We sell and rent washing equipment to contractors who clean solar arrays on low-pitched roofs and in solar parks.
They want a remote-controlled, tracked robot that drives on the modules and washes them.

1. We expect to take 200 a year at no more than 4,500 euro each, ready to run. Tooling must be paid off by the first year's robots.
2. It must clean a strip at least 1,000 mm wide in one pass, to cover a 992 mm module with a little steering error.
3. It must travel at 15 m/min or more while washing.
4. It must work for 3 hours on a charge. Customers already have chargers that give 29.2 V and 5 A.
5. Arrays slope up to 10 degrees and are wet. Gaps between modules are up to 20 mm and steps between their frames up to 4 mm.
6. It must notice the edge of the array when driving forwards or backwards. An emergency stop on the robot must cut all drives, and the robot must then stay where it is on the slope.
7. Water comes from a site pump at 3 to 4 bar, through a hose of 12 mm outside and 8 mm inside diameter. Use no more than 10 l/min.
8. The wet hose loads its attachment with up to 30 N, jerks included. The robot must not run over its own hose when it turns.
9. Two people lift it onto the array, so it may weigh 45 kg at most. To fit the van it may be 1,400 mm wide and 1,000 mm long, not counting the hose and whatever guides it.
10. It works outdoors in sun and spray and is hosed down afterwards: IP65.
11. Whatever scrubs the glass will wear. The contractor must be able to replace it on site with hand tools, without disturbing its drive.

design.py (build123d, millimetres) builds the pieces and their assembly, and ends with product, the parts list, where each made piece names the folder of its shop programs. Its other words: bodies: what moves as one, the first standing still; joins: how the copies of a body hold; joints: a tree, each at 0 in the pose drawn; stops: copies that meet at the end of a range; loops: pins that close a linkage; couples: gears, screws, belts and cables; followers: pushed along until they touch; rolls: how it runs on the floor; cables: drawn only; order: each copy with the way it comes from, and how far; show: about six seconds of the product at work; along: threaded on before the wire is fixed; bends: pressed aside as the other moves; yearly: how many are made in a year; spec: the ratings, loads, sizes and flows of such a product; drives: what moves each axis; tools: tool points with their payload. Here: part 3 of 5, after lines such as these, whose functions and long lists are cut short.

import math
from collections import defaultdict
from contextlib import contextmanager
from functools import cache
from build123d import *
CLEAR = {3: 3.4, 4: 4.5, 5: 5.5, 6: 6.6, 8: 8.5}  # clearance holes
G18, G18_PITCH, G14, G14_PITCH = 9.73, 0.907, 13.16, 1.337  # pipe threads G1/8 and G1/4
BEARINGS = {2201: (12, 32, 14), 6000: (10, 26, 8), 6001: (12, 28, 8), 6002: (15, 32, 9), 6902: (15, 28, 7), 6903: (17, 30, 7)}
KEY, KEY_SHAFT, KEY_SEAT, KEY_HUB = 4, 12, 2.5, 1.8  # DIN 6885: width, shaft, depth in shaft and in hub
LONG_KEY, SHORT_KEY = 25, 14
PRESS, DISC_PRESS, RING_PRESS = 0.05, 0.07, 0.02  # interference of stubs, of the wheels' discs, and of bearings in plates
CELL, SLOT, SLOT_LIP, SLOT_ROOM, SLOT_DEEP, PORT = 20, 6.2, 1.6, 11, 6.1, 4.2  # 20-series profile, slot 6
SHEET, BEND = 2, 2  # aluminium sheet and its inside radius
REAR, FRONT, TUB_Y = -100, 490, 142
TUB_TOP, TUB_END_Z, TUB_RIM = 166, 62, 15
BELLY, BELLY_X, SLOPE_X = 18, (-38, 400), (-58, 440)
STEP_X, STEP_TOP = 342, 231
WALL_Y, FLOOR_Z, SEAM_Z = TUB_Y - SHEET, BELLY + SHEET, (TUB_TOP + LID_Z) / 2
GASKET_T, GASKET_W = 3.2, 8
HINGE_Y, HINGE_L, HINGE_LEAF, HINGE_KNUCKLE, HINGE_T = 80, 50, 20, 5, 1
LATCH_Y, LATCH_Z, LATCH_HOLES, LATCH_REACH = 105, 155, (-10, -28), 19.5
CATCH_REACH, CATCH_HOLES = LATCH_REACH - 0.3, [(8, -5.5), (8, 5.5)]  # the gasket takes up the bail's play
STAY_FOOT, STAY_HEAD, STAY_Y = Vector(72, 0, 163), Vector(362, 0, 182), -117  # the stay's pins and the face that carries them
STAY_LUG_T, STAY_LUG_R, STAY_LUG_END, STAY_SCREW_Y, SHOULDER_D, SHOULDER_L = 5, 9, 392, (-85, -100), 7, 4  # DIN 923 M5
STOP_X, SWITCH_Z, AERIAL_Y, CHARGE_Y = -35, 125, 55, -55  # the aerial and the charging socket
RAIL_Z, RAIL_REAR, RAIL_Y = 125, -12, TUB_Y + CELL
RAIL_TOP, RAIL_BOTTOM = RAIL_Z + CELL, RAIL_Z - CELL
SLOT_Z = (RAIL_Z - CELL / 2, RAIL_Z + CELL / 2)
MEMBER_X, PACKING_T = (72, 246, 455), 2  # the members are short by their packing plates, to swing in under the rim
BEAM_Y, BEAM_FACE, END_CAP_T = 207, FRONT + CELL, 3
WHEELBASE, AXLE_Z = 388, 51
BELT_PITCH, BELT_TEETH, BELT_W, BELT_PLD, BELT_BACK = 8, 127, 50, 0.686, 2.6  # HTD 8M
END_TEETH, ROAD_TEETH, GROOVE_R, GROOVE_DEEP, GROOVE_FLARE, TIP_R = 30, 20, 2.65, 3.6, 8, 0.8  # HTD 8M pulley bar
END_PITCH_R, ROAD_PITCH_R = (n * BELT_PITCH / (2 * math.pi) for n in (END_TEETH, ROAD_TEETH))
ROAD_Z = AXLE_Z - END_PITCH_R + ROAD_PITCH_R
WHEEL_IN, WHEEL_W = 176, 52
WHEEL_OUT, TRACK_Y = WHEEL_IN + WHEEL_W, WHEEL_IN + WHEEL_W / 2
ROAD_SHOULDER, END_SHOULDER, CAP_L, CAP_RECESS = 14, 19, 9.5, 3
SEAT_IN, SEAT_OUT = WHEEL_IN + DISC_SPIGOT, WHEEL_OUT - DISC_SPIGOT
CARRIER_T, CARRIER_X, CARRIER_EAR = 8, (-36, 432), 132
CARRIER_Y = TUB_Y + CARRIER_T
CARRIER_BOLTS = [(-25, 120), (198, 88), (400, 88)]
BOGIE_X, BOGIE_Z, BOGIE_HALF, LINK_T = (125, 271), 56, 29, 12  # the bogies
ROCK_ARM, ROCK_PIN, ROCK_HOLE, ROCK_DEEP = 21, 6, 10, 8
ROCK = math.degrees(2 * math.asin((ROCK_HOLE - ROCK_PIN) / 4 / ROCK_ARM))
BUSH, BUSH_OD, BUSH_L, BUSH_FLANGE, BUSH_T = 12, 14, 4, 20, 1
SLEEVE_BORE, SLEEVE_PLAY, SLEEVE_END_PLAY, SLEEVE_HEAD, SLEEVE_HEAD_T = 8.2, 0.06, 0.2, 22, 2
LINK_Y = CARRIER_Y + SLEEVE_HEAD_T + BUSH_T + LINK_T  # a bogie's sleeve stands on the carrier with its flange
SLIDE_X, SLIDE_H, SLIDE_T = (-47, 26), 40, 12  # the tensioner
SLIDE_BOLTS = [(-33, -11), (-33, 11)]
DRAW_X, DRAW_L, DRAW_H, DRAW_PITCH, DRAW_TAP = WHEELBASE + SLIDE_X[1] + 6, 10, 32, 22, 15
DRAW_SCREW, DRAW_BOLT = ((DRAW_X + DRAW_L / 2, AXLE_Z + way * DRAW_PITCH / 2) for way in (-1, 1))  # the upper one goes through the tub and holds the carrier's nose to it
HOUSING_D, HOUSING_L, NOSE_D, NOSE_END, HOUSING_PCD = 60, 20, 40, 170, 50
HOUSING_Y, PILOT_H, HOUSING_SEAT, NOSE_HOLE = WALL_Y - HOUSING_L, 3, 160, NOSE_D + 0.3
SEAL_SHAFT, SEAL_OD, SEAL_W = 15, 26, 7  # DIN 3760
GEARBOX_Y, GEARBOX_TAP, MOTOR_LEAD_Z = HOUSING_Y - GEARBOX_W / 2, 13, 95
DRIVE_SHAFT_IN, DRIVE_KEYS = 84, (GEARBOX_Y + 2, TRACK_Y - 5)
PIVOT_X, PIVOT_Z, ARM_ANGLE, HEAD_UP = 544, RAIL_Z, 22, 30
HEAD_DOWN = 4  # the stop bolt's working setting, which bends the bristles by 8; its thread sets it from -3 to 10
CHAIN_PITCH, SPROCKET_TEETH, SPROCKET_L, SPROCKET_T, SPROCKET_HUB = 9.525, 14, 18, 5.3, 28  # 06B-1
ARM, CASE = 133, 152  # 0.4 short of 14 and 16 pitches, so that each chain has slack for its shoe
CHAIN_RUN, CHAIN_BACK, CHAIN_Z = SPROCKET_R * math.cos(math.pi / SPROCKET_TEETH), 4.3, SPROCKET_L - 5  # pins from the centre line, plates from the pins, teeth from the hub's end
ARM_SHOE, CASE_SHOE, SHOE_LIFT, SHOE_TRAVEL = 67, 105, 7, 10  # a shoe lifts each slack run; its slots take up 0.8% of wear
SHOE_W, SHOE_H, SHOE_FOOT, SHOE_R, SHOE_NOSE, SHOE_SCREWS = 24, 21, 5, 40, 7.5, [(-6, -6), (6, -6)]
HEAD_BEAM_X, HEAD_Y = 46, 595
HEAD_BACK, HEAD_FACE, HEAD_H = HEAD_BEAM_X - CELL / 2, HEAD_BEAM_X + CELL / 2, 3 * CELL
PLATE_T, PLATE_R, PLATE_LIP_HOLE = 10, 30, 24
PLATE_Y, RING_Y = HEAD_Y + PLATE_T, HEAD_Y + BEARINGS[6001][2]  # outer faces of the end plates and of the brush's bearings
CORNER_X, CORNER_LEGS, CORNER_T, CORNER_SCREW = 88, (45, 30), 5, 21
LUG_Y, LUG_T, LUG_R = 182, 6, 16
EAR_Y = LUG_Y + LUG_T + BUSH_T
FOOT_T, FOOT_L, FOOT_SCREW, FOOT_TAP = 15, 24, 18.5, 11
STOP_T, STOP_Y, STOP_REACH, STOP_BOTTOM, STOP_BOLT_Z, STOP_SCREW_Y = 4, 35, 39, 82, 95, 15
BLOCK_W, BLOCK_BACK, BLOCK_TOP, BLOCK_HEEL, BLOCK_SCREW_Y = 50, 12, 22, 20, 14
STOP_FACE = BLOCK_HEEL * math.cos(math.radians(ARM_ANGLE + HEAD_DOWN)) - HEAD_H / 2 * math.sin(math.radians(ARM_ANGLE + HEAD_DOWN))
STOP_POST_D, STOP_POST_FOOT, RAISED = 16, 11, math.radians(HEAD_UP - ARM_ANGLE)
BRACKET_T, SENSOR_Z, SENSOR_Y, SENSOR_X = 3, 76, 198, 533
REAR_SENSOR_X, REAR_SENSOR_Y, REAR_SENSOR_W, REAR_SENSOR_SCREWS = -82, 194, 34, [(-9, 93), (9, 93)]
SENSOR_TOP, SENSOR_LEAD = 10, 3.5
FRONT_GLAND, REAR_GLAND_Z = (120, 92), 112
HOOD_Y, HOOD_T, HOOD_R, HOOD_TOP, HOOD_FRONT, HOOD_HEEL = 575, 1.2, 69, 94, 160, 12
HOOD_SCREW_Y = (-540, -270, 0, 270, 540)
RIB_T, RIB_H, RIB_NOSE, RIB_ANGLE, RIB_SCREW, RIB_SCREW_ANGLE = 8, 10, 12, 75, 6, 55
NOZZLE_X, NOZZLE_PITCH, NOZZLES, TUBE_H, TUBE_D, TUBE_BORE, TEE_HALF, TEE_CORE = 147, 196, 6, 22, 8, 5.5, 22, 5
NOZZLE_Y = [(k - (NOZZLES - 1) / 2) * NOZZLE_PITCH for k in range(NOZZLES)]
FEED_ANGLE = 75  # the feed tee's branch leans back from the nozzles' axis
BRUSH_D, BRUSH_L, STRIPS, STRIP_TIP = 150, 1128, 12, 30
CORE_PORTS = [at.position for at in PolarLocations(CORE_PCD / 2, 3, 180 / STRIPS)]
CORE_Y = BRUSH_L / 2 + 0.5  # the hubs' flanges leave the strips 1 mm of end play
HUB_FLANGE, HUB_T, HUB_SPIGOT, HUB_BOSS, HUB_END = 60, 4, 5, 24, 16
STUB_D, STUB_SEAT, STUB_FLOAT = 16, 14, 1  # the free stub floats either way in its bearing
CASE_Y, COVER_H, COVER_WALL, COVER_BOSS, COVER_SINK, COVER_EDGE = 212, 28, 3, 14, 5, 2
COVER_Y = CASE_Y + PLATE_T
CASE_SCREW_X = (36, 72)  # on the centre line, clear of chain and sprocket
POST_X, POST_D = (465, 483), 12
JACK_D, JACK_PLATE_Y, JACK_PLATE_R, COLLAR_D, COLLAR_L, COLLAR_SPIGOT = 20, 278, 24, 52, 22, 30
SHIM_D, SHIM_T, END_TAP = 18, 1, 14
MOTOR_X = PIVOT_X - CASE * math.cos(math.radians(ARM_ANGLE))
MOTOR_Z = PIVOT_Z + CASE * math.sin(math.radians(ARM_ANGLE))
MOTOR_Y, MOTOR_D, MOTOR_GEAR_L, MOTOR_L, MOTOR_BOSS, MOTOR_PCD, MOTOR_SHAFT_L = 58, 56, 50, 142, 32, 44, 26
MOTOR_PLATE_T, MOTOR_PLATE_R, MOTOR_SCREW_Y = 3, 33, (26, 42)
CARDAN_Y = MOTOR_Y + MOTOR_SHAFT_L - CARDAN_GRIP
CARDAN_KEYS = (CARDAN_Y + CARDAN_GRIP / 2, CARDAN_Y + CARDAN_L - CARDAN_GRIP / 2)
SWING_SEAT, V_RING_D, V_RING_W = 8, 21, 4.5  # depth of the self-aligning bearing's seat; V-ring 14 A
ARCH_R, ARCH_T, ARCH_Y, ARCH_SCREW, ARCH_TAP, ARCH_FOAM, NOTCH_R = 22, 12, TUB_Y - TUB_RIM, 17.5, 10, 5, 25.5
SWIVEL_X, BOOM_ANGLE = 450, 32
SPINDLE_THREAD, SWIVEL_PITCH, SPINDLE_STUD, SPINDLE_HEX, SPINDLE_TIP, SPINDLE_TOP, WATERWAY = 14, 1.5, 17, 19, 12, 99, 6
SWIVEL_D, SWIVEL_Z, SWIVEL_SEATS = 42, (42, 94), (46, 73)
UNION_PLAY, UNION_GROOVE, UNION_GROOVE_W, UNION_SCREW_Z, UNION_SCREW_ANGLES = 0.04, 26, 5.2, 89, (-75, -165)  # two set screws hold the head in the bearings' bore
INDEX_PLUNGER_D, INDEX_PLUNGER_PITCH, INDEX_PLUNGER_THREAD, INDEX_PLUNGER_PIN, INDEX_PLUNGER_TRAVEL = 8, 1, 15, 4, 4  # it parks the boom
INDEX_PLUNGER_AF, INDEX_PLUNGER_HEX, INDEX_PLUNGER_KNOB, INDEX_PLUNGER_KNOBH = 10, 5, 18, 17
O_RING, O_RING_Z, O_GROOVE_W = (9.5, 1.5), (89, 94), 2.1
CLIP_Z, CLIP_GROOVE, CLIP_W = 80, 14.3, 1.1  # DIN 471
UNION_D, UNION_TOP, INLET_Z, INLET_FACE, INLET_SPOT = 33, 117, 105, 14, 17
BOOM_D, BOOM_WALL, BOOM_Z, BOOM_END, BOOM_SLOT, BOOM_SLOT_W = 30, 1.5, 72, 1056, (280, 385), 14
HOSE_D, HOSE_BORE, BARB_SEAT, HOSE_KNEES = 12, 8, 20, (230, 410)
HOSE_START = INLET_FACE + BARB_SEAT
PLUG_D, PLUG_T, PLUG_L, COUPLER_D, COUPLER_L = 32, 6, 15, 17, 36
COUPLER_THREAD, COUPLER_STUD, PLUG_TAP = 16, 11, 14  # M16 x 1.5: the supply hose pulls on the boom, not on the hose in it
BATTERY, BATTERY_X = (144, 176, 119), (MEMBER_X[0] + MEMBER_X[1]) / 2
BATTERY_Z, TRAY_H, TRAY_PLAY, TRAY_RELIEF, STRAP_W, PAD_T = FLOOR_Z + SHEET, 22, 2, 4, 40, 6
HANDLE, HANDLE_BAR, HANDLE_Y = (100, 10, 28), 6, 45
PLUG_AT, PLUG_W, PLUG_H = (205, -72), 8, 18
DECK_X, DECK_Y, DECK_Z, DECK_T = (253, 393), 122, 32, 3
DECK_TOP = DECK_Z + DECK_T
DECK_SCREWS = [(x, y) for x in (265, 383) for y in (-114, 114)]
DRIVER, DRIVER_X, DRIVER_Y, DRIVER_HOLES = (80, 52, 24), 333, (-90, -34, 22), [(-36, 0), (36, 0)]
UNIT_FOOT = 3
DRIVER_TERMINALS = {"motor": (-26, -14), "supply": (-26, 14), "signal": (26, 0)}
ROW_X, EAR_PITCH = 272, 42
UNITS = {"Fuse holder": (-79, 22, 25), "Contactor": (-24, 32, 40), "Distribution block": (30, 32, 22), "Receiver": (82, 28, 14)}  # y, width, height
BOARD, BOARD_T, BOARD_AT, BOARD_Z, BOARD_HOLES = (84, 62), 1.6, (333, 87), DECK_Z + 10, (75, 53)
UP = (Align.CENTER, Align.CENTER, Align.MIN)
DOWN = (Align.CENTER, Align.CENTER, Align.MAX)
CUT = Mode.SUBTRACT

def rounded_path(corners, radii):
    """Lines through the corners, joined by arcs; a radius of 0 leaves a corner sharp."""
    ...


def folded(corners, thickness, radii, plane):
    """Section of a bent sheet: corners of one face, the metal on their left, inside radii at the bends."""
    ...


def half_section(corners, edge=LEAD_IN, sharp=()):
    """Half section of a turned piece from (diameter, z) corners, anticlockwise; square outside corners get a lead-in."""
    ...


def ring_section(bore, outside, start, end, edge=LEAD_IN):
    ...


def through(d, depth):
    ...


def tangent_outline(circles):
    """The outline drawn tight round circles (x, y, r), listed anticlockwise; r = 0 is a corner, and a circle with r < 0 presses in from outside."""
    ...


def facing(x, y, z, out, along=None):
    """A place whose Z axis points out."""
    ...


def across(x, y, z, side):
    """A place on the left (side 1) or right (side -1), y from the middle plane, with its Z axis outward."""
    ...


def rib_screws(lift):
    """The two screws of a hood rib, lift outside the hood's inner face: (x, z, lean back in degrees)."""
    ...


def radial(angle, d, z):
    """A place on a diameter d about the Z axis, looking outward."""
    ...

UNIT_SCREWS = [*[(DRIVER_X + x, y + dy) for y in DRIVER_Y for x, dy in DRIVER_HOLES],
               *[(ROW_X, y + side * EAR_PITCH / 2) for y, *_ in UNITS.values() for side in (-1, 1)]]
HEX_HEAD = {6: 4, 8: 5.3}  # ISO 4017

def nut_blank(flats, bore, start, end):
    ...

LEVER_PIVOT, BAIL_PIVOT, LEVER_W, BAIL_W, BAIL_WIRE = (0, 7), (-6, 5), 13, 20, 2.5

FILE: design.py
@cache
def make_latch_lever():
    with BuildPart() as lever:
        with BuildSketch(Plane.XZ):
            with BuildLine():
                tangent_outline([(*LEVER_PIVOT, 5.5), (-27, 11.5, 1), (*BAIL_PIVOT, 2.25)])
            make_face()
            with Locations(LEVER_PIVOT):
                Circle(1.55, mode=CUT)
            with Locations(BAIL_PIVOT):
                Circle(BAIL_WIRE / 2 + 0.05, mode=CUT)
        extrude(amount=LEVER_W / 2, both=True)
        with Locations((0, 0, 11.5)):
            Box(80, LEVER_W - 2, 20, align=DOWN, mode=CUT)
        with Locations((10, 0, 12)):
            Box(20, LEVER_W - 2, 4, mode=CUT)
        with BuildSketch(Plane.XZ):  # finger tab
            Polygon((-26, 11.5), (-26, 12.5), (-32, 12.5), (-38, 14.5), (-38, 13.5), (-32, 11.5), align=None)
        extrude(amount=LEVER_W / 2, both=True)
    return lever.part


@cache
def make_latch_bail():
    (x, z), y, end = BAIL_PIVOT, (BAIL_W - BAIL_WIRE) / 2, LATCH_REACH + BAIL_WIRE / 2
    with BuildPart() as bail:
        with BuildLine():
            path = FilletPolyline((x, -5.5, z), (x, -y, z), (end, -y, z), (end, y, z), (x, y, z), (x, 5.5, z), radius=1.6)
        with BuildSketch(Plane((x, -5.5, z), z_dir=(0, -1, 0))):
            Circle(BAIL_WIRE / 2)
        sweep(path=path)
    return bail.part


@cache
def make_latch_catch():
    with BuildPart() as catch:
        with BuildSketch():
            with Locations((6.3, 0)):
                RectangleRounded(12.2, BAIL_W, 1.5)
            with Locations(*CATCH_HOLES):
                Circle(3.4 / 2, mode=CUT)
        extrude(amount=1)
        extrude(folded([(2, 0), (-1, 0), (-1, 10.4), (2.6, 10.4)][::-1], 1, [2.5, 0.2], Plane.XZ), amount=5, both=True)  # the hook
    return catch.part


@cache
def make_index_plunger_body():
    with BuildPart() as body:
        Cylinder(INDEX_PLUNGER_D / 2, INDEX_PLUNGER_THREAD, align=(Align.CENTER, Align.CENTER, Align.MAX))
        chamfer(body.edges().group_by(Axis.Z)[0], 0.6 * INDEX_PLUNGER_PITCH)
        with BuildSketch():
            RegularPolygon(INDEX_PLUNGER_AF / 2, 6, major_radius=False)
        extrude(amount=INDEX_PLUNGER_HEX)
        Cylinder(INDEX_PLUNGER_PIN / 2 + 0.03, 4 * INDEX_PLUNGER_THREAD, mode=Mode.SUBTRACT)
    return body.part


@cache
def make_index_plunger_plunger():
    low, r = INDEX_PLUNGER_HEX + 0.3, INDEX_PLUNGER_KNOB / 2  # the knob's underside
    with BuildPart() as plunger:
        with Locations((0, 0, -INDEX_PLUNGER_THREAD - INDEX_PLUNGER_TRAVEL)):
            Cylinder(INDEX_PLUNGER_PIN / 2, INDEX_PLUNGER_THREAD + INDEX_PLUNGER_TRAVEL + low + 1, align=(Align.CENTER, Align.CENTER, Align.MIN))
        chamfer(plunger.edges().group_by(Axis.Z)[0], 0.08 * INDEX_PLUNGER_PIN)
        with BuildSketch(Plane.XZ):
            with BuildLine():
                neck = Spline((0.62 * r, low), (0.94 * r, low + 0.55 * INDEX_PLUNGER_KNOBH), tangents=((-0.1, 1), (1, 0.9)))
                rim = ThreePointArc(neck @ 1, (r, low + 0.65 * INDEX_PLUNGER_KNOBH), (0.93 * r, low + 0.76 * INDEX_PLUNGER_KNOBH))
                crown = Spline(rim @ 1, (0, low + INDEX_PLUNGER_KNOBH), tangents=((-0.6, 0.5), (-1, 0)))
                Polyline(crown @ 1, (0, low), neck @ 0)
            make_face()
        revolve(axis=Axis.Z)
    return plunger.part


@cache
def make_beam_cap():
    with BuildPart() as cap:
        with BuildSketch():
            RectangleRounded(CELL, 2 * CELL, 1.5)
        extrude(amount=END_CAP_T)
        with GridLocations(1, CELL, 1, 2):
            Cylinder(PORT / 2 + 0.15, 6, align=DOWN)
    return cap.part


# ---- Bought parts: water
FITTING_HEX, FITTING_D, FITTING_BORE = 13, 15, 5.5


@cache
def make_fitting_stud():
    collar = nut_blank(FITTING_HEX, FITTING_BORE, 0, 6)
    with BuildPart() as stud:
        add(collar)
        revolve(ring_section(FITTING_BORE, G18, -8, 0, 0), Axis.Z)
        revolve(half_section([(FITTING_BORE, 6), (11, 6), (11, 9), (TUBE_D, 9), (TUBE_D, 14), (FITTING_BORE, 14)], 0), Axis.Z)
    return stud.part


def push_in(ways, stem):
    """A moulded body with a collet for 8 mm tube along each way, and a stem down to its stud."""
    with BuildPart() as arm:
        revolve(half_section([(0, 0), (FITTING_D - 3, 0), (FITTING_D - 3, 7), (FITTING_D, 8), (FITTING_D, TEE_HALF - 3), (10.5, TEE_HALF - 3), (10.5, TEE_HALF - 1.5),
                              (FITTING_D - 1, TEE_HALF - 1.5), (FITTING_D - 1, TEE_HALF), (0, TEE_HALF)], 0), Axis.Z)
    with BuildPart() as body:
        Sphere(FITTING_D / 2 - 1)
        with Locations(*[facing(0, 0, 0, way) for way in ways]):
            add(arm.part)
        if stem:
            Cylinder(FITTING_D / 2 - 1.7, TUBE_H - 9, align=DOWN)
            through(FITTING_BORE - 0.5, TUBE_H)
            with Locations((0, 0, 14 - TUBE_H)):
                through(TUBE_D, 5)
        for way in ways:
            with Locations(facing(0, 0, 0, way) * Pos(0, 0, TEE_HALF)):
                through(TUBE_D, TEE_HALF - TEE_CORE)
                through(FITTING_BORE + 0.2 * way[2], TEE_HALF + 2)
    return body.part


@cache
def make_nozzle_tee():
    return push_in([(0, 1, 0), (0, -1, 0)], True)


@cache
def make_nozzle_elbow():
    return push_in([(0, 1, 0)], True)


@cache
def make_feed_tee():
    return push_in([(0, 1, 0), (0, -1, 0), (0, 0, 1)], False)


@cache
def make_fan_nozzle():
    collar = nut_blank(FITTING_HEX, G18, -7.5, 0)
    with BuildPart() as nozzle:
        add(collar)
        revolve(half_section([(0, -14), (10, -14), (12, -13), (12, -7.5), (FITTING_BORE, -7.5), (1.5, -9.5), (1.5, -10.5), (0, -10.5)], 0), Axis.Z)
        with BuildSketch(Plane.XZ):  # the jet strikes this face and leaves as a fan along +X, over the brush and onto the glass ahead
            Polygon((-1.5, -10), (-1.5, -11.2), (7, -13.5), (7, -10), align=None)
        extrude(amount=7, both=True, mode=CUT)
    return nozzle.part


@cache
def make_outlet_fitting():
    collar = nut_blank(16, TUBE_D, 0, 5.5)
    with BuildPart() as fitting:
        add(collar)
        revolve(half_section([(WATERWAY, -7), (G14, -7), (G14, 0), (13.8, 0), (13.8, 10), (10.5, 10), (10.5, 11), (13, 11), (13, 12.5), (TUBE_D, 12.5), (TUBE_D, -4), (WATERWAY, -4)], 0), Axis.Z)
    return fitting.part


@cache
def make_hose_barb():
    collar = nut_blank(14, WATERWAY, 0, 7)
    with BuildPart() as barb:
        add(collar)
        revolve(half_section([(WATERWAY, -7), (G18, -7), (G18, 0), (11, 0), (11, 12), (14, 12), (14, BARB_SEAT), (HOSE_BORE, BARB_SEAT), (HOSE_BORE, 34),
                              (HOSE_BORE - 1, 36), (WATERWAY, 36)], 0), Axis.Z)
    return barb.part


@cache
def make_hose_nut():
    collar = nut_blank(16, 14, 13, BARB_SEAT)
    with BuildPart() as nut:
        add(collar)
        revolve(half_section([(HOSE_D, BARB_SEAT), (15.5, BARB_SEAT), (15.5, 30), (14, 34), (HOSE_D, 34)], 0), Axis.Z)
    return nut.part


@cache
def make_hose():
    """In the swivel's coordinates: from the barb, through the slot and out at the tip."""
    corners = [(HOSE_START, INLET_Z), (HOSE_KNEES[0], INLET_Z), (HOSE_KNEES[1], BOOM_Z), (BOOM_END + PLUG_T + COUPLER_L - 8, BOOM_Z)]
    with BuildPart() as hose:
        with BuildLine(mode=Mode.PRIVATE) as path:
            rounded_path(corners, [1100, 400])
        with BuildSketch(Plane.YZ.offset(HOSE_START)):
            with Locations((0, INLET_Z)):
                Circle(HOSE_D / 2)
                Circle(HOSE_BORE / 2, mode=CUT)
        sweep(path=Plane.XZ * path.wire())
    return hose.part


@cache
def make_hose_coupler():
    collar = nut_blank(19, HOSE_D, 0, 4)
    ribs = [(d, z + dz) for z in range(6, COUPLER_L - 8, 6) for d, dz in ((COUPLER_D, 0), (COUPLER_D - 1.5, 1), (COUPLER_D, 2))]
    with BuildPart() as coupler:
        add(collar)
        revolve(half_section([(HOSE_D, -COUPLER_STUD), (COUPLER_THREAD, -COUPLER_STUD), (COUPLER_THREAD, 0), (COUPLER_D, 0), *ribs, (COUPLER_D, COUPLER_L - 3), (COUPLER_D - 2, COUPLER_L),
                              (HOSE_BORE, COUPLER_L), (HOSE_BORE, COUPLER_L - 8), (HOSE_D, COUPLER_L - 8)], 0), Axis.Z)
    return coupler.part


# ---- Bought parts: electrics
@cache
def make_stop_body():
    with BuildPart() as body:
        revolve(half_section([(0, -42), (21, -42), (21, -14), (22, -14), (22, 0), (63, 0), (63, 5), (61, 6), (24, 6), (24, 20), (0, 20)], 0), Axis.Z)
    return body.part


@cache
def make_stop_knob():
    with BuildPart() as knob:
        revolve(half_section([(56, 7), (62, 7), (60, 33), (0, 33), (0, 20), (56, 20)], 0), Axis.Z)
        fillet(knob.edges().group_by(Axis.Z)[-1], 3)
    return knob.part


@cache
def make_main_switch():
    with BuildPart() as switch:
        revolve(half_section([(0, -40), (21, -40), (21, -16), (22, -16), (22, 0), (26, 0), (26, 2), (23, 4), (17, 4), (17, 7), (0, 7)], 0), Axis.Z)
    return switch.part


@cache
def make_aerial():
    with BuildPart() as aerial:
        revolve(half_section([(0, -10), (12, -10), (12, 0), (28, 0), (26, 7), (20, 9), (0, 9)], 0), Axis.Z)
    return aerial.part


@cache
def make_charging_socket():
    """With its cap screwed on."""
    collar = nut_blank(17, 0, 0, 4)
    with BuildPart() as inlet:
        add(collar)
        revolve(half_section([(0, -10), (12, -10), (12, 5), (16, 5), (16, 16), (0, 16)], 0.6), Axis.Z)
    return inlet.part


@cache
def make_gland():
    collar, dome = nut_blank(15, SENSOR_LEAD, 0, 5), nut_blank(15, SENSOR_LEAD, 7, 14)
    with BuildPart() as gland:
        add([collar, dome])
        revolve(half_section([(7, -8), (12, -8), (12, 14), (14, 14), (13, 17), (9, 19), (SENSOR_LEAD, 19), (SENSOR_LEAD, 0), (7, 0)], 0), Axis.Z)
    return gland.part


@cache
def make_edge_sensor():
    collar = nut_blank(22, 0, 0, 4)
    with BuildPart() as sensor:
        add(collar)
        revolve(half_section([(0, -13), (13, -13), (13, -14), (18, -14), (18, SENSOR_TOP - 1), (15, SENSOR_TOP), (0, SENSOR_TOP)], 0), Axis.Z)
    return sensor.part

@cache
def make_battery():
    with BuildPart() as pack:
        Box(*BATTERY, align=UP)
        fillet(pack.edges(), 4)
        with BuildSketch(*[Plane.XZ.offset(y) for y in (-HANDLE_Y, HANDLE_Y)]):  # two carrying handles, one each side of the strap
            with Locations((0, BATTERY[2])):
                RectangleRounded(HANDLE[0], 2 * HANDLE[2], 2 * HANDLE_BAR)
                RectangleRounded(HANDLE[0] - 2 * HANDLE_BAR, 2 * (HANDLE[2] - HANDLE_BAR), HANDLE_BAR, mode=CUT)
        extrude(amount=HANDLE[1] / 2, both=True)
        with Locations((PLUG_AT[0] - BATTERY_X, PLUG_AT[1], BATTERY[2])):
            Box(PLUG_W + 4, 2 * PLUG_W + 6, 8, align=UP)  # a keyed socket for each pole
            with GridLocations(1, PLUG_W + 2, 1, 2):
                Box(PLUG_W - PRESS, PLUG_W - PRESS, 8, align=UP, mode=CUT)
    return pack.part


@cache
def make_battery_plug():
    with BuildPart() as plug:
        Box(PLUG_W, PLUG_W, PLUG_H, align=UP)
        chamfer(plug.edges().filter_by(Axis.Z).group_by(Axis.Y)[0], 2)
    return plug.part


@cache
def make_motor_driver():
    length, width, height = DRIVER
    with BuildPart() as driver:
        Box(length, width, UNIT_FOOT, align=UP)
        Box(length - 34, width, height - 4, align=UP)
        with Locations(*DRIVER_TERMINALS.values()):
            Box(10, 22, height, align=UP)
        with Locations(*[(x, y, UNIT_FOOT) for x, y in DRIVER_HOLES]):
            through(CLEAR[3], UNIT_FOOT)
    return driver.part


@cache
def make_eared_box(name):
    """Fuse holder, contactor, distribution block and receiver: a case with two screw ears."""
    _, width, height = UNITS[name]
    with BuildPart() as unit:
        Box(width, EAR_PITCH + 8, UNIT_FOOT, align=UP)
        Box(width, EAR_PITCH - 8, height, align=UP)
        chamfer(unit.edges().group_by(Axis.Z)[-1], 1)
        with Locations((0, 0, UNIT_FOOT)), GridLocations(1, EAR_PITCH, 1, 2):
            through(CLEAR[3], UNIT_FOOT)
    return unit.part


# ---- Putting it together: each call places copies, gives them to a body and adds a step to the order
PLACES, BODIES, JOINS, STEPS = defaultdict(list), defaultdict(list), [], [[]]
JOINTS, STOPS, LOOPS, COUPLES, FOLLOWERS, BENDS, DRIVES = [], [], [], [], [], [], []
SIDES = {"right": -1, "left": 1}
AHEAD, ASTERN, LEFT, RIGHT, ABOVE, BELOW = (1, 0, 0), (-1, 0, 0), (0, 1, 0), (0, -1, 0), (0, 0, 1), (0, 0, -1)
HEAD = Location((PIVOT_X, 0, PIVOT_Z), (0, ARM_ANGLE, 0))
STEP = Pos(SWIVEL_X, 0, STEP_TOP)
BOOM = STEP * Rot(0, 0, 180 + BOOM_ANGLE)
OUT_OF_TUB = [(0, 0, 200)]
WASHER = {5: 1, 6: 1.6, 8: 2}  # ISO 7089; M8: ISO 7093


def numbers(vector):
    return [round(v, 4) + 0 for v in vector]


def spot(at, x=0, y=0, z=0):
    return numbers((at * Pos(x, y, z)).position)


def heading(at, way=ABOVE):
    return numbers((at * Pos(*way)).position - at.position)


def on(at, height):
    return at * Pos(0, 0, height)


def under(at, depth):
    """The far face of a stack, looking the other way."""
    return at * Location((0, 0, -depth), (180, 0, 0))


def upright(x, y, z, side, thickness):
    """A flat plate that stands along the robot with its inner face y from the middle plane."""
    return facing(x, side * (y + thickness / 2) + thickness / 2, z, RIGHT)


def on_arm(x, y, z=0, side=1):
    return HEAD * across(x, y, z, side)


def place(name, at, body="chassis"):
    PLACES[name].append(at)
    BODIES[body].append(f"{name}-{len(PLACES[name])}")
    return BODIES[body][-1]


def bring(copies, way, travel, then=()):
    moves = {"path": [numbers(Vector(way) * travel), *map(list, then)]} if then else {"from": list(way), "travel": travel}
    STEPS[-1].append({"put": copies, **(moves if STEPS[-1] else {})})


def fit(name, places, travel=40, body="chassis", way=None, then=(), **joins):
    """Copies come in along their own Z axis unless a way is named; joins name their partner: press="Carrier-1"."""
    places = places if isinstance(places, list) else [places]
    copies, ways = [place(name, at, body) for at in places], defaultdict(list)
    for copy, at in zip(copies, places):
        ways[tuple(way or heading(at))].append(copy)
        JOINS.extend([copy, partner, kind] for kind, partner in joins.items())
    for way, together in ways.items():
        bring(together, way, travel, then)
    return copies[0]


def fit_unit(parts, at, travel=40, way=None, then=()):
    """A bought unit of several pieces: {name: body}."""
    copies = [place(name, at, body) for name, body in parts.items()]
    bring(copies, way or heading(at), travel, then)
    return copies


@contextmanager
def aside(name, way, travel, then=()):
    STEPS.append([])
    yield
    group = {"group": name, "steps": STEPS.pop()}
    first = not STEPS[-1]
    STEPS[-1].append(group)
    if first:
        STEPS[-1].append({"put": ["@" + name]})
    else:
        bring(["@" + name], way, travel, then)


def screws(kind, d, length, places, body="chassis", then=()):
    return fit(f"{kind} M{d}x{length}", places, length + 3, body, then=then)


def locked(male, female):
    """A thread that turns, shakes or holds water is set in medium-strength anaerobic adhesive."""
    JOINS.append([male, female, "glue"])  # the thread carries the load, and a key or spanner undoes it


def bolts(kind, d, length, places, grip, body="chassis", then=()):
    screws(kind, d, length, places, body)
    fit(f"Lock nut M{d}", [under(at, grip) for at in places], length - grip + 10, body, then=then)


def bearing(number, at, inner, outer, travel=20, way=None, seat=None):
    rings = fit_unit({f"Bearing {number} inner ring": inner, f"Bearing {number} outer ring": outer}, at, travel, way)
    JOINS.extend([[rings[1], seat, "press"]] if seat else [])
    return rings


def slot_nuts(faces, travel, body="chassis"):
    """Hammer nuts under places on a profile's face, slid in along each place's X axis."""
    for at in faces:
        fit("Hammer nut", on(at, -SLOT_LIP), travel, body, heading(at, AHEAD))


def key(length, shaft, z, body):
    fit(f"Key 4x4x{length}", shaft * facing(KEY_SHAFT / 2 - KEY_SEAT, 0, z, AHEAD, ABOVE), 8, body)


def bushes(outer_face, thickness, plate, body):
    fit("Flanged bush", [outer_face, under(outer_face, thickness)], 8, body, press=plate)


def panel_part(name, nut, at, travel, wall=SHEET, then=OUT_OF_TUB):
    fit(name, at, travel)
    fit(nut, under(at, wall), travel, then=then)


def rivets(at, holes, body, parts):
    for x, y in holes:
        rivet = fit("Blind rivet", at * Pos(x, y, HINGE_T), 8, body)
        JOINS.extend([rivet, part, "stake"] for part in parts)


def hinge(name, carrier, at, way=LEFT, **more):
    JOINTS.append({"name": name, "type": "hinge", "on": carrier, "moves": name, "at": spot(at), "axis": list(way), **more})


def depth(body):
    """How many joints lie between the chassis and a body."""
    return sum(1 + depth(joint["on"]) for joint in JOINTS if joint["moves"] == body)


def build_tub():
    floor = fit("Tub floor", Location())
    for name, side in SIDES.items():
        fit(f"Tub side {name}", Location(), way=(0, side, 0), weld=floor)
    fit("Battery tray", Pos(BATTERY_X, 0, FLOOR_Z), 200, weld=floor)
    fit("Standoff M4x14", [Pos(x, y, BELLY) for x, y in DECK_SCREWS], 20, way=BELOW, press=floor)  # self-clinching: the sheet flows into a groove under the head
    panel_part("Main switch", "Panel nut M22", facing(REAR, 0, SWITCH_Z, ASTERN), 45)
    panel_part("Aerial", "Panel nut M12", facing(REAR, AERIAL_Y, SWITCH_Z, ASTERN), 25)
    panel_part("Charging socket", "Panel nut M12", facing(REAR, CHARGE_Y, SWITCH_Z, ASTERN), 25)
    for side in SIDES.values():
        way_out = [(12, 0, 0), (0, -side * 10, 0), *OUT_OF_TUB]
        for at in (facing(FRONT, side * FRONT_GLAND[0], FRONT_GLAND[1], AHEAD), across(REAR_SENSOR_X, TUB_Y, REAR_GLAND_Z, side)):
            panel_part("Cable gland", "Panel nut M12", at, 40, then=way_out)
        wall = facing(REAR_SENSOR_X, side * TUB_Y, 0, ABOVE, (0, side, 0))
        fit("Rear sensor bracket", wall, way=(0, side, 0))
        bolts("Button screw", 4, 12, [wall * facing(BRACKET_T, y, z, AHEAD) for y, z in REAR_SENSOR_SCREWS], BRACKET_T + SHEET, then=way_out)
        panel_part("Edge sensor", "Panel nut M18", Pos(REAR_SENSOR_X, side * REAR_SENSOR_Y, SENSOR_Z + BRACKET_T), 20, BRACKET_T, ())


def build_free_wheel(name, kind, x, z, side, turn, holder, axle):
    """A road or idler wheel is closed on the bench press, disc against disc, and then slipped onto its axle."""
    number, size = (6000, "Road") if kind == "Road" else (6002, "End")
    axis, wide = across(x, 0, z, side), BEARINGS[number][2]
    with aside(name, (0, side, 0), 60):
        wheel = fit(f"{kind} wheel", on(axis, WHEEL_IN) * Rot(0, 0, -side * turn), body=name)
        fit(f"{size} disc", under(axis, -WHEEL_IN), 10, name, press=wheel)
        bearing(number, on(axis, SEAT_IN), holder, name, WHEEL_W)
        fit(f"{kind} spacer", on(axis, SEAT_IN + wide), WHEEL_W, holder)
        bearing(number, on(axis, SEAT_OUT - wide), holder, name)
        fit(f"{size} disc", on(axis, WHEEL_OUT), 10, name, press=wheel)
    fit_cap(size, axis, holder, axle)
    hinge(name, holder, on(axis, TRACK_Y))
    return name, wheel


def fit_cap(size, axis, body, axle):
    fit(f"{size} cap", on(axis, SEAT_OUT), 15, body)
    locked(screws("Socket screw", 6, 20, on(axis, SEAT_OUT + CAP_L), body), axle)


def build_track(name, side):
    out, inward, track = (0, side, 0), (0, -side, 0), f"{name} track"
    axis, wide = across(0, 0, AXLE_Z, side), BEARINGS[6002][2]
    with aside(f"{name} drive", inward, 100, OUT_OF_TUB):
        housing = fit("Bearing housing", on(axis, HOUSING_Y))
        fit("Lip seal 15x26", on(axis, HOUSING_SEAT), 55, way=inward, press=housing)
        with aside(f"{name} drive shaft", inward, 110):
            shaft = fit("Drive shaft", axis, body=track)
            bearing(6002, on(axis, HOUSING_SEAT - wide), track, "chassis", 80)
            bearing(6002, on(axis, HOUSING_Y + PILOT_H), track, "chassis", 55, inward)
            key(LONG_KEY, axis, DRIVE_KEYS[0], track)
        motor = fit_unit({"Track gearmotor": "chassis", "Track gearmotor output": track}, facing(0, side * GEARBOX_Y, AXLE_Z, RIGHT), 50, inward)
    with aside(f"{name} carrier", out, 90):
        carrier = fit("Carrier", upright(0, TUB_Y, 0, side, CARRIER_T))
        fit("Stop pin", [across(x, TUB_Y, BOGIE_Z - ROCK_ARM, side) for x in BOGIE_X], 20, press=carrier)
    screws("Socket screw", 5, 40, [on(axis, CARRIER_Y) * at for at in PolarLocations(HOUSING_PCD / 2, 4, 45)])
    bolts("Button screw", 5, 20, [across(x, CARRIER_Y, z, side) for x, z in CARRIER_BOLTS], CARRIER_T + SHEET, then=OUT_OF_TUB)

    slide_face = CARRIER_Y + SLIDE_T
    with aside(f"{name} tensioner", out, 20):
        slide = fit("Tension slide", upright(WHEELBASE, CARRIER_Y, AXLE_Z, side, SLIDE_T))
        idler_axle = fit("Idler axle", across(WHEELBASE, slide_face, AXLE_Z, side), 14)
        locked(idler_axle, slide)
    lug = across(DRAW_X + DRAW_L / 2, CARRIER_Y, AXLE_Z, side)
    fit("Draw lug", lug, 20)
    lower, upper = (across(x, slide_face, z, side) for x, z in (DRAW_SCREW, DRAW_BOLT))
    for kind, d, seats in (("Hexagon bolt", 6, [across(WHEELBASE + x, slide_face, AXLE_Z + z, side) for x, z in SLIDE_BOLTS]), ("Socket screw", 5, [lower])):
        fit(f"Washer M{d}", seats, 5)
        screws(kind, d, 20, [on(at, WASHER[d]) for at in seats])
    fit("Washer M5", upper, 5)
    bolts("Socket screw", 5, 30, [on(upper, WASHER[5])], slide_face + WASHER[5] - WALL_Y, then=OUT_OF_TUB)
    screws("Socket screw", 5, 25, lug * facing(DRAW_L / 2, 0, SLIDE_T / 2, AHEAD))

    wheels, axles, sleeve_end = [], [], LINK_Y + BUSH_T + SLEEVE_END_PLAY
    for end, x in zip(("rear", "front"), BOGIE_X):
        bogie, pivot = f"{name} {end} bogie", across(x, 0, BOGIE_Z, side)
        with aside(bogie, out, 20):
            link = fit("Bogie link", facing(x, side * (LINK_Y - LINK_T), BOGIE_Z, out, (-side, 0, 0)), body=bogie)
            bushes(on(pivot, LINK_Y), LINK_T, link, bogie)
            for dx in (-BOGIE_HALF, BOGIE_HALF):
                axles.append(fit("Road axle", across(x + dx, LINK_Y, ROAD_Z, side), 14, bogie))
                locked(axles[-1], link)
            fit("Bogie sleeve", under(pivot, -sleeve_end), 20)
        fit("Large washer M8", on(pivot, sleeve_end), 10)
        seat = sleeve_end + WASHER[8]
        bolts("Socket screw", 8, 40, [on(pivot, seat)], seat - WALL_Y, then=OUT_OF_TUB)
        hinge(bogie, "chassis", on(pivot, LINK_Y), range=[-round(ROCK, 1), round(ROCK, 1)])
        STOPS.extend({"joint": bogie, "at": at, "between": [link, f"Stop pin-{len(PLACES['Bogie link'])}"]} for at in JOINTS[-1]["range"])
        for wheel_x in (x - BOGIE_HALF, x + BOGIE_HALF):
            mesh = math.degrees((-wheel_x - END_TEETH * BELT_PITCH / 4) % BELT_PITCH / ROAD_PITCH_R)  # a groove over a belt tooth
            wheels.append(build_free_wheel(f"{name} road wheel {len(wheels) + 1}", "Road", wheel_x, ROAD_Z, side, mesh, bogie, axles[len(wheels)]))
    wheels.append(build_free_wheel(f"{name} idler", "Idler", WHEELBASE, AXLE_Z, side, 180 / END_TEETH, "chassis", idler_axle))
    key(LONG_KEY, axis, DRIVE_KEYS[1], track)
    with aside(f"{name} drive wheel", out, 60):
        drive_wheel = fit("Drive wheel", on(axis, WHEEL_IN), body=track)
        fit("End disc", [under(axis, -WHEEL_IN), on(axis, WHEEL_OUT)], 10, track, press=drive_wheel)
    fit_cap("End", axis, track, shaft)
    hinge(track, "chassis", on(axis, TRACK_Y))
    # 0.32 N m at 3000 rpm through the 40:1 worm at 55%, which doesn't lock itself: the motor's 0.5 N m spring-applied brake holds 20 N m at the wheel
    DRIVES.append({"joint": track, "by": motor, "rated": 7, "peak": 12, "speed": 450, "brake": True})

    with aside(f"{name} belt", out, 60):
        middle = facing(0, side * TRACK_Y, AXLE_Z, RIGHT)
        belt = fit("Track belt", middle)
        fit("Tread", middle, 60, glue=belt)
    STEPS[-1][-1] = {"put": [f"@{name} belt"], "in_place": "wound"}  # wound on over the discs with the idler slid back, and then drawn tight
    COUPLES.extend({"follows": body, "drive": track, "between": [wheel, drive_wheel], "belt": belt} for body, wheel in wheels)


def build_deck():
    board = Pos(*BOARD_AT, BOARD_Z)
    with aside("deck", ABOVE, 150):
        deck = fit("Deck", Pos(0, 0, DECK_Z))
        fit("Standoff M3x10", [Pos(*BOARD_AT, DECK_Z) * at for at in GridLocations(*BOARD_HOLES, 2, 2)], 15, way=BELOW, press=deck)  # self-clinching
        fit("Motor driver", [Pos(DRIVER_X, y, DECK_TOP) for y in DRIVER_Y])
        for name, (y, *_) in UNITS.items():
            fit(name, Pos(ROW_X, y, DECK_TOP))
        fit("Control board", board)
        screws("Socket screw", 3, 6, [*[Pos(x, y, DECK_TOP + UNIT_FOOT) for x, y in UNIT_SCREWS], *[on(board, BOARD_T) * at for at in GridLocations(*BOARD_HOLES, 2, 2)]])
    screws("Socket screw", 4, 8, [Pos(x, y, DECK_TOP) for x, y in DECK_SCREWS])


STRAP_SLOTS = [facing(x, 0, RAIL_TOP, ABOVE, LEFT) for x in MEMBER_X[:2]]
STAY_SLOTS = [facing(STAY_FOOT.X, y, RAIL_TOP, ABOVE, RIGHT) for y in STAY_SCREW_Y]
MOTOR_SLOTS = [facing(MEMBER_X[2] - CELL / 2, y, z, ASTERN, LEFT) for y in MOTOR_SCREW_Y for z in SLOT_Z]
POST_SLOTS = [across(x, RAIL_Y, SLOT_Z[1], 1) for x in POST_X]


def beam_slots(y, sides=(-1, 1)):
    return [facing(BEAM_FACE, side * y, z, AHEAD, (0, side, 0)) for side in sides for z in SLOT_Z]


def build_frame():
    for name, x, swing, slots in zip(("rear", "middle", "front"), MEMBER_X, (1, 1, -1), (STRAP_SLOTS[:1] + STAY_SLOTS, STRAP_SLOTS[1:], MOTOR_SLOTS)):
        end = facing(x, -WALL_Y, RAIL_Z, LEFT)
        with aside(f"{name} cross member", RIGHT, 20, OUT_OF_TUB):
            fit("Cross member", on(end, PACKING_T))
            slot_nuts(slots, WALL_Y + 10)
        STEPS[-1][-1]["turn"] = {"at": [x + swing * CELL / 2, WALL_Y, RAIL_Z], "axis": list(ABOVE), "angle": swing * 35}
        fit("Packing plate", end, 25, way=(swing, 0, 0), then=[(0, 30, 0), *OUT_OF_TUB])
    for side in SIDES.values():
        fit("Side rail", facing(RAIL_REAR, side * (TUB_Y + CELL / 2), RAIL_Z, AHEAD, (0, side, 0)), way=(0, side, 0))
        screws("Socket screw", 5, 30, [across(x, RAIL_Y - SLOT_DEEP, z, side) for x in MEMBER_X for z in SLOT_Z])
    slot_nuts(POST_SLOTS, 40)
    fit("Front beam", facing(FRONT + CELL / 2, -BEAM_Y, RAIL_Z, LEFT), way=AHEAD)
    post = beam_slots(0, [1])[1]
    slot_nuts([post, *beam_slots(STOP_SCREW_Y)], BEAM_Y + 10)
    screws("Socket screw", 5, 30, [on(at, -SLOT_DEEP) for at in beam_slots(TUB_Y + CELL / 2)])
    slot_nuts(beam_slots(LUG_Y - FOOT_SCREW) + beam_slots(SENSOR_Y), 60)
    fit("Beam cap", [across(FRONT + CELL / 2, BEAM_Y, RAIL_Z, side) for side in SIDES.values()], 10, press="Front beam-1")

    fit("Stop bracket", Pos(BEAM_FACE, 0, 0), way=AHEAD)
    fit("Washer M5", [on(at, STOP_T) for at in beam_slots(STOP_SCREW_Y)], 40)
    screws("Socket screw", 5, 10, [on(at, STOP_T + WASHER[5]) for at in beam_slots(STOP_SCREW_Y)])
    fit("Stop post", on(post, STOP_T), 20)
    screws("Socket screw", 5, 20, on(post, STOP_T + STOP_POST_FOOT), then=[(40, 0, 0)])
    with aside("stop bolt", AHEAD, 40):
        screws("Hexagon bolt", 8, 45, facing(PIVOT_X + STOP_FACE - HEX_HEAD[8], 0, STOP_BOLT_Z, AHEAD))
        fit("Nut M8", facing(BEAM_FACE + STOP_T, 0, STOP_BOLT_Z, AHEAD), 30, way=ASTERN)
    fit("Nut M8", facing(BEAM_FACE, 0, STOP_BOLT_Z, ASTERN), 12)
    for name, side in SIDES.items():
        with aside(f"{name} lug", AHEAD, 40):
            fit("Lug foot", facing(BEAM_FACE, side * LUG_Y, RAIL_Z, (0, 0, -side)))
            fit("Pivot lug", upright(PIVOT_X, LUG_Y, PIVOT_Z, side, LUG_T), way=(0, side, 0))
            screws("Socket screw", 5, 14, [across(BEAM_FACE + FOOT_T / 2, LUG_Y + LUG_T, z, side) for z in SLOT_Z])
        screws("Socket screw", 5, 20, [on(at, FOOT_T) for at in beam_slots(LUG_Y - FOOT_SCREW, [side])])
        fit("Front sensor bracket", Pos(BEAM_FACE, side * SENSOR_Y, 0), way=(0, side, 0))
        screws("Socket screw", 5, 8, [on(at, BRACKET_T) for at in beam_slots(SENSOR_Y, [side])])
        panel_part("Edge sensor", "Panel nut M18", Pos(SENSOR_X, side * SENSOR_Y, SENSOR_Z + BRACKET_T), 15, BRACKET_T, ())


def build_brush_motor():
    face, shaft = facing(MOTOR_X, MOTOR_Y, MOTOR_Z, LEFT), on_arm(-CASE, 0)
    with aside("brush motor", ASTERN, 5, OUT_OF_TUB):
        fit("Motor bracket", Location())
        motor = [place("Brush gearmotor", face), place("Brush gearmotor shaft", on(shaft, MOTOR_Y), "brush motor")]
        bring(motor, RIGHT, 40)
        screws("Socket screw", 5, 12, [on(face, MOTOR_PLATE_T) * at for at in PolarLocations(MOTOR_PCD / 2, 4, 45)])
        key(SHORT_KEY, shaft, CARDAN_KEYS[0], "brush motor")
        cardan = fit("Universal joint", on(shaft, CARDAN_Y), 20, "brush motor")
    screws("Socket screw", 5, 8, [on(at, MOTOR_PLATE_T) for at in MOTOR_SLOTS], then=[(-80, 0, 0), *OUT_OF_TUB])
    with aside("extension shaft", LEFT, 40):
        extension = fit("Extension shaft", shaft, body="brush motor")
        key(SHORT_KEY, shaft, CARDAN_KEYS[1], "brush motor")
    for z in CARDAN_KEYS:
        locked(fit("Set screw M6x6", shaft * facing(0, -KEY_SHAFT / 2 - 6, z, RIGHT), 10, "brush motor"), cardan)
    arch = facing(MOTOR_X, ARCH_Y, MOTOR_Z, LEFT, ASTERN)
    block = fit("Seal block", arch, 120)
    screws("Button screw", 4, 10, [facing(MOTOR_X + x, ARCH_Y + ARCH_T / 2, TUB_TOP - SHEET, BELOW) for x in (-ARCH_SCREW, ARCH_SCREW)],
           then=[(-90, -30, 0), *OUT_OF_TUB])
    fit("Notch seal", on(arch, ARCH_T - GASKET_W), 50, way=ABOVE, glue=block)
    fit("V-ring", on(shaft, ARCH_Y + ARCH_T), 110, "brush motor", press=extension)
    BENDS.extend([["Notch seal-1", "Lid cheek left-1"], ["V-ring-1", block]])
    hinge("brush motor", "chassis", face)
    DRIVES.append({"joint": "brush", "by": motor, "rated": 3.5, "peak": 7, "speed": 2000})  # 3000 rpm through 9:1, both chains 1:1


def head_slots(x, y, z, side):
    """Places on the head beam's back or front face; their X axis points to the nearer end."""
    return [HEAD * facing(x, side * y, height, AHEAD if x > HEAD_BEAM_X else ASTERN, (0, side, 0)) for height in z]


HOOD_SLOTS = [HEAD * facing(HEAD_FACE, y, CELL, AHEAD, RIGHT) for y in HOOD_SCREW_Y[::-1]]
OUTER_SLOTS = (-CELL, CELL)


def fit_corner(side):
    fit("Corner angle", HEAD * facing(HEAD_FACE, side * HEAD_Y, 0, (0, 0, -side)), 40, "head", (0, side, 0))
    screws("Socket screw", 5, 10, [on(at, CORNER_T) for at in head_slots(HEAD_FACE, HEAD_Y - CORNER_SCREW, OUTER_SLOTS, side)], "head")


def build_head_frame():
    back = heading(HEAD, ASTERN)
    with aside("head frame", heading(HEAD, AHEAD), 60):
        fit("Head beam", HEAD * facing(HEAD_BEAM_X, -HEAD_Y, 0, LEFT), body="head")
        slot_nuts(HOOD_SLOTS, 2 * HEAD_Y, "head")
        for side in SIDES.values():
            slot_nuts(head_slots(HEAD_BACK, BLOCK_SCREW_Y, [0], side) + head_slots(HEAD_BACK, EAR_Y - FOOT_SCREW, OUTER_SLOTS, side), HEAD_Y, "head")
            slot_nuts(head_slots(HEAD_FACE, HEAD_Y - CORNER_SCREW, OUTER_SLOTS, side), 30, "head")
        slot_nuts(head_slots(HEAD_BACK, JACK_PLATE_Y + PLATE_T + FOOT_SCREW, OUTER_SLOTS, 1), HEAD_Y, "head")
        fit("Stop block", HEAD * facing(0, 0, 0, RIGHT), 40, "head", back)
        for name, side in SIDES.items():
            with aside(f"{name} ear", back, 40):
                fit("Ear foot", HEAD * facing(HEAD_BACK, side * EAR_Y, 0, (0, 0, side), ASTERN), body="head")
                ear = fit("Pivot ear", HEAD * upright(0, EAR_Y, 0, side, LUG_T), 20, "head", (0, side, 0))
                bushes(on_arm(0, EAR_Y + LUG_T, 0, side), LUG_T, ear, "head")
                screws("Socket screw", 5, 14, [on_arm(HEAD_BACK - FOOT_T / 2, EAR_Y + LUG_T, z, side) for z in OUTER_SLOTS], "head")
            seats = head_slots(HEAD_BACK, BLOCK_SCREW_Y, [0], side) + head_slots(HEAD_BACK, EAR_Y - FOOT_SCREW, OUTER_SLOTS, side)
            screws("Socket screw", 5, 20, [on(at, FOOT_T) for at in seats], "head")
        fit_corner(-1)
        fit("End plate right", on_arm(0, HEAD_Y, 0, -1), 20, "head")
        for x, length in ((HEAD_BEAM_X, 25), (CORNER_X, 16)):
            seats = [on_arm(x, PLATE_Y, z, -1) for z in (-CELL, 0, CELL)]
            fit("Washer M5", seats, 5, "head")
            screws("Socket screw", 5, length, [on(at, WASHER[5]) for at in seats], "head")
        bearing(6001, on_arm(ARM, HEAD_Y, 0, -1), "brush", "head", way=LEFT, seat="End plate right-1")
    for side in SIDES.values():
        pivot = across(PIVOT_X, LUG_Y, PIVOT_Z, side)
        fit("Head sleeve", on(pivot, LUG_T), 15)
        bolts("Socket screw", 8, 30, [under(pivot, 0)], 2 * (LUG_T + BUSH_T) + SLEEVE_END_PLAY + SLEEVE_HEAD_T)
    # No drive: the bristles bear about half of its 60 N and the stop bolt the rest; a clamp or a higher module lifts it
    hinge("head", "chassis", HEAD, range=[-HEAD_UP, HEAD_DOWN], holds_by="load")
    STOPS.extend({"joint": "head", "at": at, "between": ["Stop block-1", stop]} for at, stop in ((HEAD_DOWN, "Hexagon bolt M8x45-1"), (-HEAD_UP, "Stop post-1")))


def fit_sprocket(x, face, body, screwed_to=None, way=LEFT):
    """screwed_to names the shaft whose end screw holds it."""
    shaft = on_arm(x, 0)
    key(SHORT_KEY, shaft, face + SHIM_T + SPROCKET_L / 2, body)
    sprocket = fit("Sprocket", on(shaft, face + SHIM_T), 30, body, way)
    if screwed_to:
        fit("Large washer M5", on(shaft, face + SHIM_T + SPROCKET_L), 5, body)
        locked(screws("Button screw", 5, 12, on(shaft, face + SHIM_T + SPROCKET_L + WASHER[5]), body), screwed_to)
    return sprocket


def fit_chain(name, x, shoe_x, face, body, follows, drive, sprockets):
    shoe = on_arm(x + shoe_x, face)
    fit("Chain shoe", shoe, 30, body)
    chain = place(name, on_arm(x, face + SHIM_T + CHAIN_Z), body)
    STEPS[-1].append({"put": [chain], "in_place": "wound"})  # laid round both sprockets and closed with its connecting link
    seats = [shoe * Pos(*at, SHOE_FOOT) for at in SHOE_SCREWS]
    fit("Washer M5", seats, 25, body)
    screws("Socket screw", 5, 14, [on(at, WASHER[5]) for at in seats], body)  # tightened with the shoe pushed up to the chain
    COUPLES.append({"follows": follows, "drive": drive, "between": sprockets, "belt": chain})


def build_motor_case():
    case, jack, collar = on_arm(-CASE, 0), on_arm(0, 0), on_arm(0, COVER_Y + COVER_H)
    fit("Case post", POST_SLOTS, 10)
    with aside("case plate", LEFT, 40):
        plate = fit("Case plate", on(case, CASE_Y))
        bearing(2201, on(case, CASE_Y + SWING_SEAT - BEARINGS[2201][2]), "brush motor", "chassis", way=RIGHT, seat=plate)
        bearing(6001, on(jack, COVER_Y - BEARINGS[6001][2]), "countershaft", "chassis", seat=plate)
    screws("Countersunk screw", 5, 65, [on(at, COVER_Y - RAIL_Y) for at in POST_SLOTS])
    fit("Sprocket spacer", on(case, CASE_Y + SWING_SEAT), 25, "brush motor")
    sprockets = [fit_sprocket(-CASE, COVER_Y, "brush motor", "Extension shaft-1")]
    with aside("countershaft", LEFT, 40):
        fit("Countershaft", jack, body="countershaft")
        sprockets.append(fit_sprocket(0, COVER_Y, "countershaft", way=RIGHT))
        fit("Shim 12x18", on(jack, COVER_Y), 15, "countershaft", RIGHT)
    fit_chain("Motor chain", -CASE, CASE_SHOE, COVER_Y, "chassis", "brush motor", "countershaft", sprockets)
    with aside("motor chain cover", LEFT, 420):  # cover and bracket come on over the shaft's outer end, and slide back along it to lay the chain open
        cover = fit("Motor chain cover", on(case, COVER_Y))
        collar_copy = fit("Seal collar", collar, 10, glue=cover)
        fit("Lip seal 20x35", on(collar, COLLAR_L - SEAL_W), 12, press=collar_copy)
    screws("Socket screw", 5, 35, [case * Pos(x, 0, COVER_Y + COVER_H - COVER_SINK) for x in CASE_SCREW_X])
    face = JACK_PLATE_Y + PLATE_T
    with aside("shaft bracket", LEFT, 360):
        fit("Ear foot", HEAD * facing(HEAD_BACK, face, 0, BELOW, ASTERN), body="head")
        fit("Shaft bracket", on(jack, JACK_PLATE_Y), 20, "head", RIGHT)
        seats = [under(on_arm(HEAD_BACK - FOOT_T / 2, JACK_PLATE_Y, z), 0) for z in OUTER_SLOTS]
        fit("Washer M5", seats, 5, "head")
        screws("Socket screw", 5, 20, [on(at, WASHER[5]) for at in seats], "head")
    screws("Socket screw", 5, 20, [on(at, FOOT_T) for at in head_slots(HEAD_BACK, face + FOOT_SCREW, OUTER_SLOTS, 1)], "head")
    hinge("countershaft", "head", HEAD)


def build_brush():
    middle = on_arm(ARM, 0)

    def fit_hub(side, stub):
        end = on_arm(ARM, CORE_Y, 0, side) * Rot(0, 0, 0 if side > 0 else -360 / STRIPS)
        with aside(stub.lower(), (0, side, 0), 40):
            hub = fit("Brush hub", end, body="brush")
            copy = fit(stub, end, 30, "brush", press=hub)
        for port in CORE_PORTS:
            locked(screws("Socket screw", 4, 16, on(end, HUB_T) * Pos(port), "brush"), core)
        return copy

    with aside("brush", LEFT, 15, [heading(HEAD, (150, 0, 0))]):  # worn strips slide out to the right once that plate and hub are off; the drive stays as it is
        core = fit("Brush core", middle, body="brush")
        driven = fit_hub(1, "Driven stub")
        fit("Brush strip", [middle * at for at in PolarLocations(0, STRIPS)], 2 * HEAD_Y, "brush", RIGHT)
        free = fit_hub(-1, "Free stub")
    tip = on_arm(ARM, RING_Y + STUB_FLOAT, 0, -1)
    fit("Large washer M5", tip, 8, "brush")
    locked(screws("Socket screw", 5, 12, on(tip, WASHER[5]), "brush"), free)
    fit_corner(1)
    with aside("left end plate", LEFT, 40):
        fit("End plate left", on_arm(0, HEAD_Y), body="head")
        bearing(6903, on_arm(0, HEAD_Y), "countershaft", "head", way=RIGHT, seat="End plate left-1")
        bearing(6001, on(middle, HEAD_Y), "brush", "head", way=RIGHT, seat="End plate left-1")
    for x, length in ((HEAD_BEAM_X, 25), (CORNER_X, 16)):
        screws("Countersunk screw", 5, length, [on_arm(x, PLATE_Y, z) for z in OUTER_SLOTS], "head")
    fit("Sprocket spacer", on(middle, RING_Y), 25, "brush")
    sprockets = [fit_sprocket(0, PLATE_Y, "countershaft", "Countershaft-1"), fit_sprocket(ARM, PLATE_Y, "brush", driven)]
    fit_chain("Brush chain", 0, ARM_SHOE, PLATE_Y, "head", "countershaft", "brush", sprockets)
    fit("Brush chain cover", on_arm(0, PLATE_Y), 40, "head")
    for x, length in ((HEAD_BEAM_X, 45), (CORNER_X, 40)):
        screws("Socket screw", 5, length, on_arm(x, PLATE_Y + COVER_H - COVER_SINK), "head")
    hinge("brush", "head", middle)


LIP = HEAD * Pos(NOZZLE_X, 0, HOOD_TOP + HOOD_T)
FEED_TEE = on(LIP, TUBE_H) * Rot(0, -FEED_ANGLE, 0)


def build_hood():
    up = heading(HEAD)
    with aside("hood", heading(HEAD, AHEAD), 120):
        fit("Hood", HEAD, body="head")
        for side in SIDES.values():
            fit("Hood rib", HEAD * upright(0, HOOD_Y - RIB_T, 0, side, RIB_T), 20, "head", (0, side, 0))
            screws("Button screw", 3, 8, [HEAD * Location((x, side * (HOOD_Y - RIB_T / 2), z), (0, -lean, 0)) for x, z, lean in rib_screws(HOOD_T)], "head")
        # The joins called press are the fittings' collets, which grip a tube on an O-ring and let it go again, and their studs, which swivel
        with aside("spray bar", up, 20):
            tube, stations = None, sorted([*NOZZLE_Y, 0])
            for y, onward in zip(stations, stations[1:] + [None]):
                if y:
                    kind = "tee" if tube and onward is not None else "elbow"
                    seat = LIP * Location((0, y, 0), (0, 0, 180 * (y > 0)))
                    fitting = place(f"Nozzle {kind}", on(seat, TUBE_H), "head")
                    JOINS.append([fitting, place(f"Nozzle {kind} stud", seat, "head"), "press"])
                    bring(JOINS[-1][:2], LEFT, 25)
                else:
                    fitting = fit("Feed tee", FEED_TEE, 25, "head", LEFT)
                JOINS.extend([[tube, fitting, "press"]] if tube else [])
                if onward is not None:
                    tube = fit("Spray tube" if y and onward else "Spray tube short", LIP * facing(0, y + TEE_CORE, TUBE_H, LEFT), 25, "head", press=fitting)
        fit("Fan nozzle", [LIP * Pos(0, y, -HOOD_T) for y in NOZZLE_Y], 12, "head", heading(HEAD, BELOW))
    screws("Button screw", 5, 6, [on(at, HOOD_T) for at in HOOD_SLOTS], "head")

def build_battery():
    top = BATTERY_Z + BATTERY[2]
    fit("Battery", Pos(BATTERY_X, 0, BATTERY_Z), 160)
    with aside("battery strap", ABOVE, 40):
        strap = fit("Battery strap", Pos(BATTERY_X, 0, RAIL_TOP))
        fit("Battery pad", Pos(BATTERY_X, 0, RAIL_TOP - PAD_T), 10, way=BELOW, glue=strap)
    screws("Socket screw", 5, 8, [on(at, BRACKET_T) for at in STRAP_SLOTS])
    fit("Battery plug", [Pos(*PLUG_AT, top) * at for at in GridLocations(1, PLUG_W + 2, 1, 2)], 40, press="Battery-1")  # held by sprung contacts, and pulled by hand


def build_boom():
    with aside("boom", ABOVE, 70):
        hub = fit("Swivel hub", BOOM, body="boom")
        tube = fit("Boom", on(BOOM, BOOM_Z), 30, "boom", heading(BOOM, AHEAD), weld=hub)
        bearing(6902, on(BOOM, SWIVEL_SEATS[0]), "lid", "boom", 60)
        fit("Hub spacer", on(BOOM, SWIVEL_SEATS[0] + BEARINGS[6902][2]), 60, "boom")
        fit("Spindle spacer", on(BOOM, SWIVEL_SEATS[0] + BEARINGS[6902][2]), 60, "lid")
        bearing(6902, on(BOOM, SWIVEL_SEATS[1]), "lid", "boom", 30)
        fit("Boom plug", BOOM * facing(BOOM_END, 0, BOOM_Z, AHEAD), 20, "boom", glue=tube)
    fit("Circlip", on(STEP, CLIP_Z), 25, "lid", snap="Spindle-1")
    for z in O_RING_Z:
        fit("O-ring", on(STEP, z), 15, "lid")
    fit("Union head", BOOM, 30, "boom")  # turned until its inlet lies over the boom
    for angle in UNION_SCREW_ANGLES:
        locked(fit("Set screw M5x8", BOOM * radial(angle, UNION_GROOVE + 2 * 8, UNION_SCREW_Z), 10, "boom"), hub)
    barb, nut = fit_unit({"Hose barb": "boom", "Hose nut": "boom"}, BOOM * facing(INLET_FACE, 0, INLET_Z, AHEAD), 12)
    hose = place("Hose", BOOM, "boom")
    STEPS[-1].append({"put": [hose], "in_place": "threaded"})
    JOINS.extend([[hose, barb, "press"], [hose, nut, "crimp"]])  # the nut squeezes the hose onto the barb and can be undone
    fit("Hose coupler", BOOM * facing(BOOM_END + PLUG_T, 0, BOOM_Z, AHEAD), 40, "boom", press=hose)  # screwed into the plug; its collet grips the hose
    hinge("boom", "lid", STEP, ABOVE, range=[-90 - BOOM_ANGLE, 90 - BOOM_ANGLE], holds_by="load")  # the trailing hose drags it round
    STOPS.extend({"joint": "boom", "at": at, "between": ["Boom-1", post]} for at, post in ((90 - BOOM_ANGLE, "Boom post-1"), (-90 - BOOM_ANGLE, "Boom post-2")))
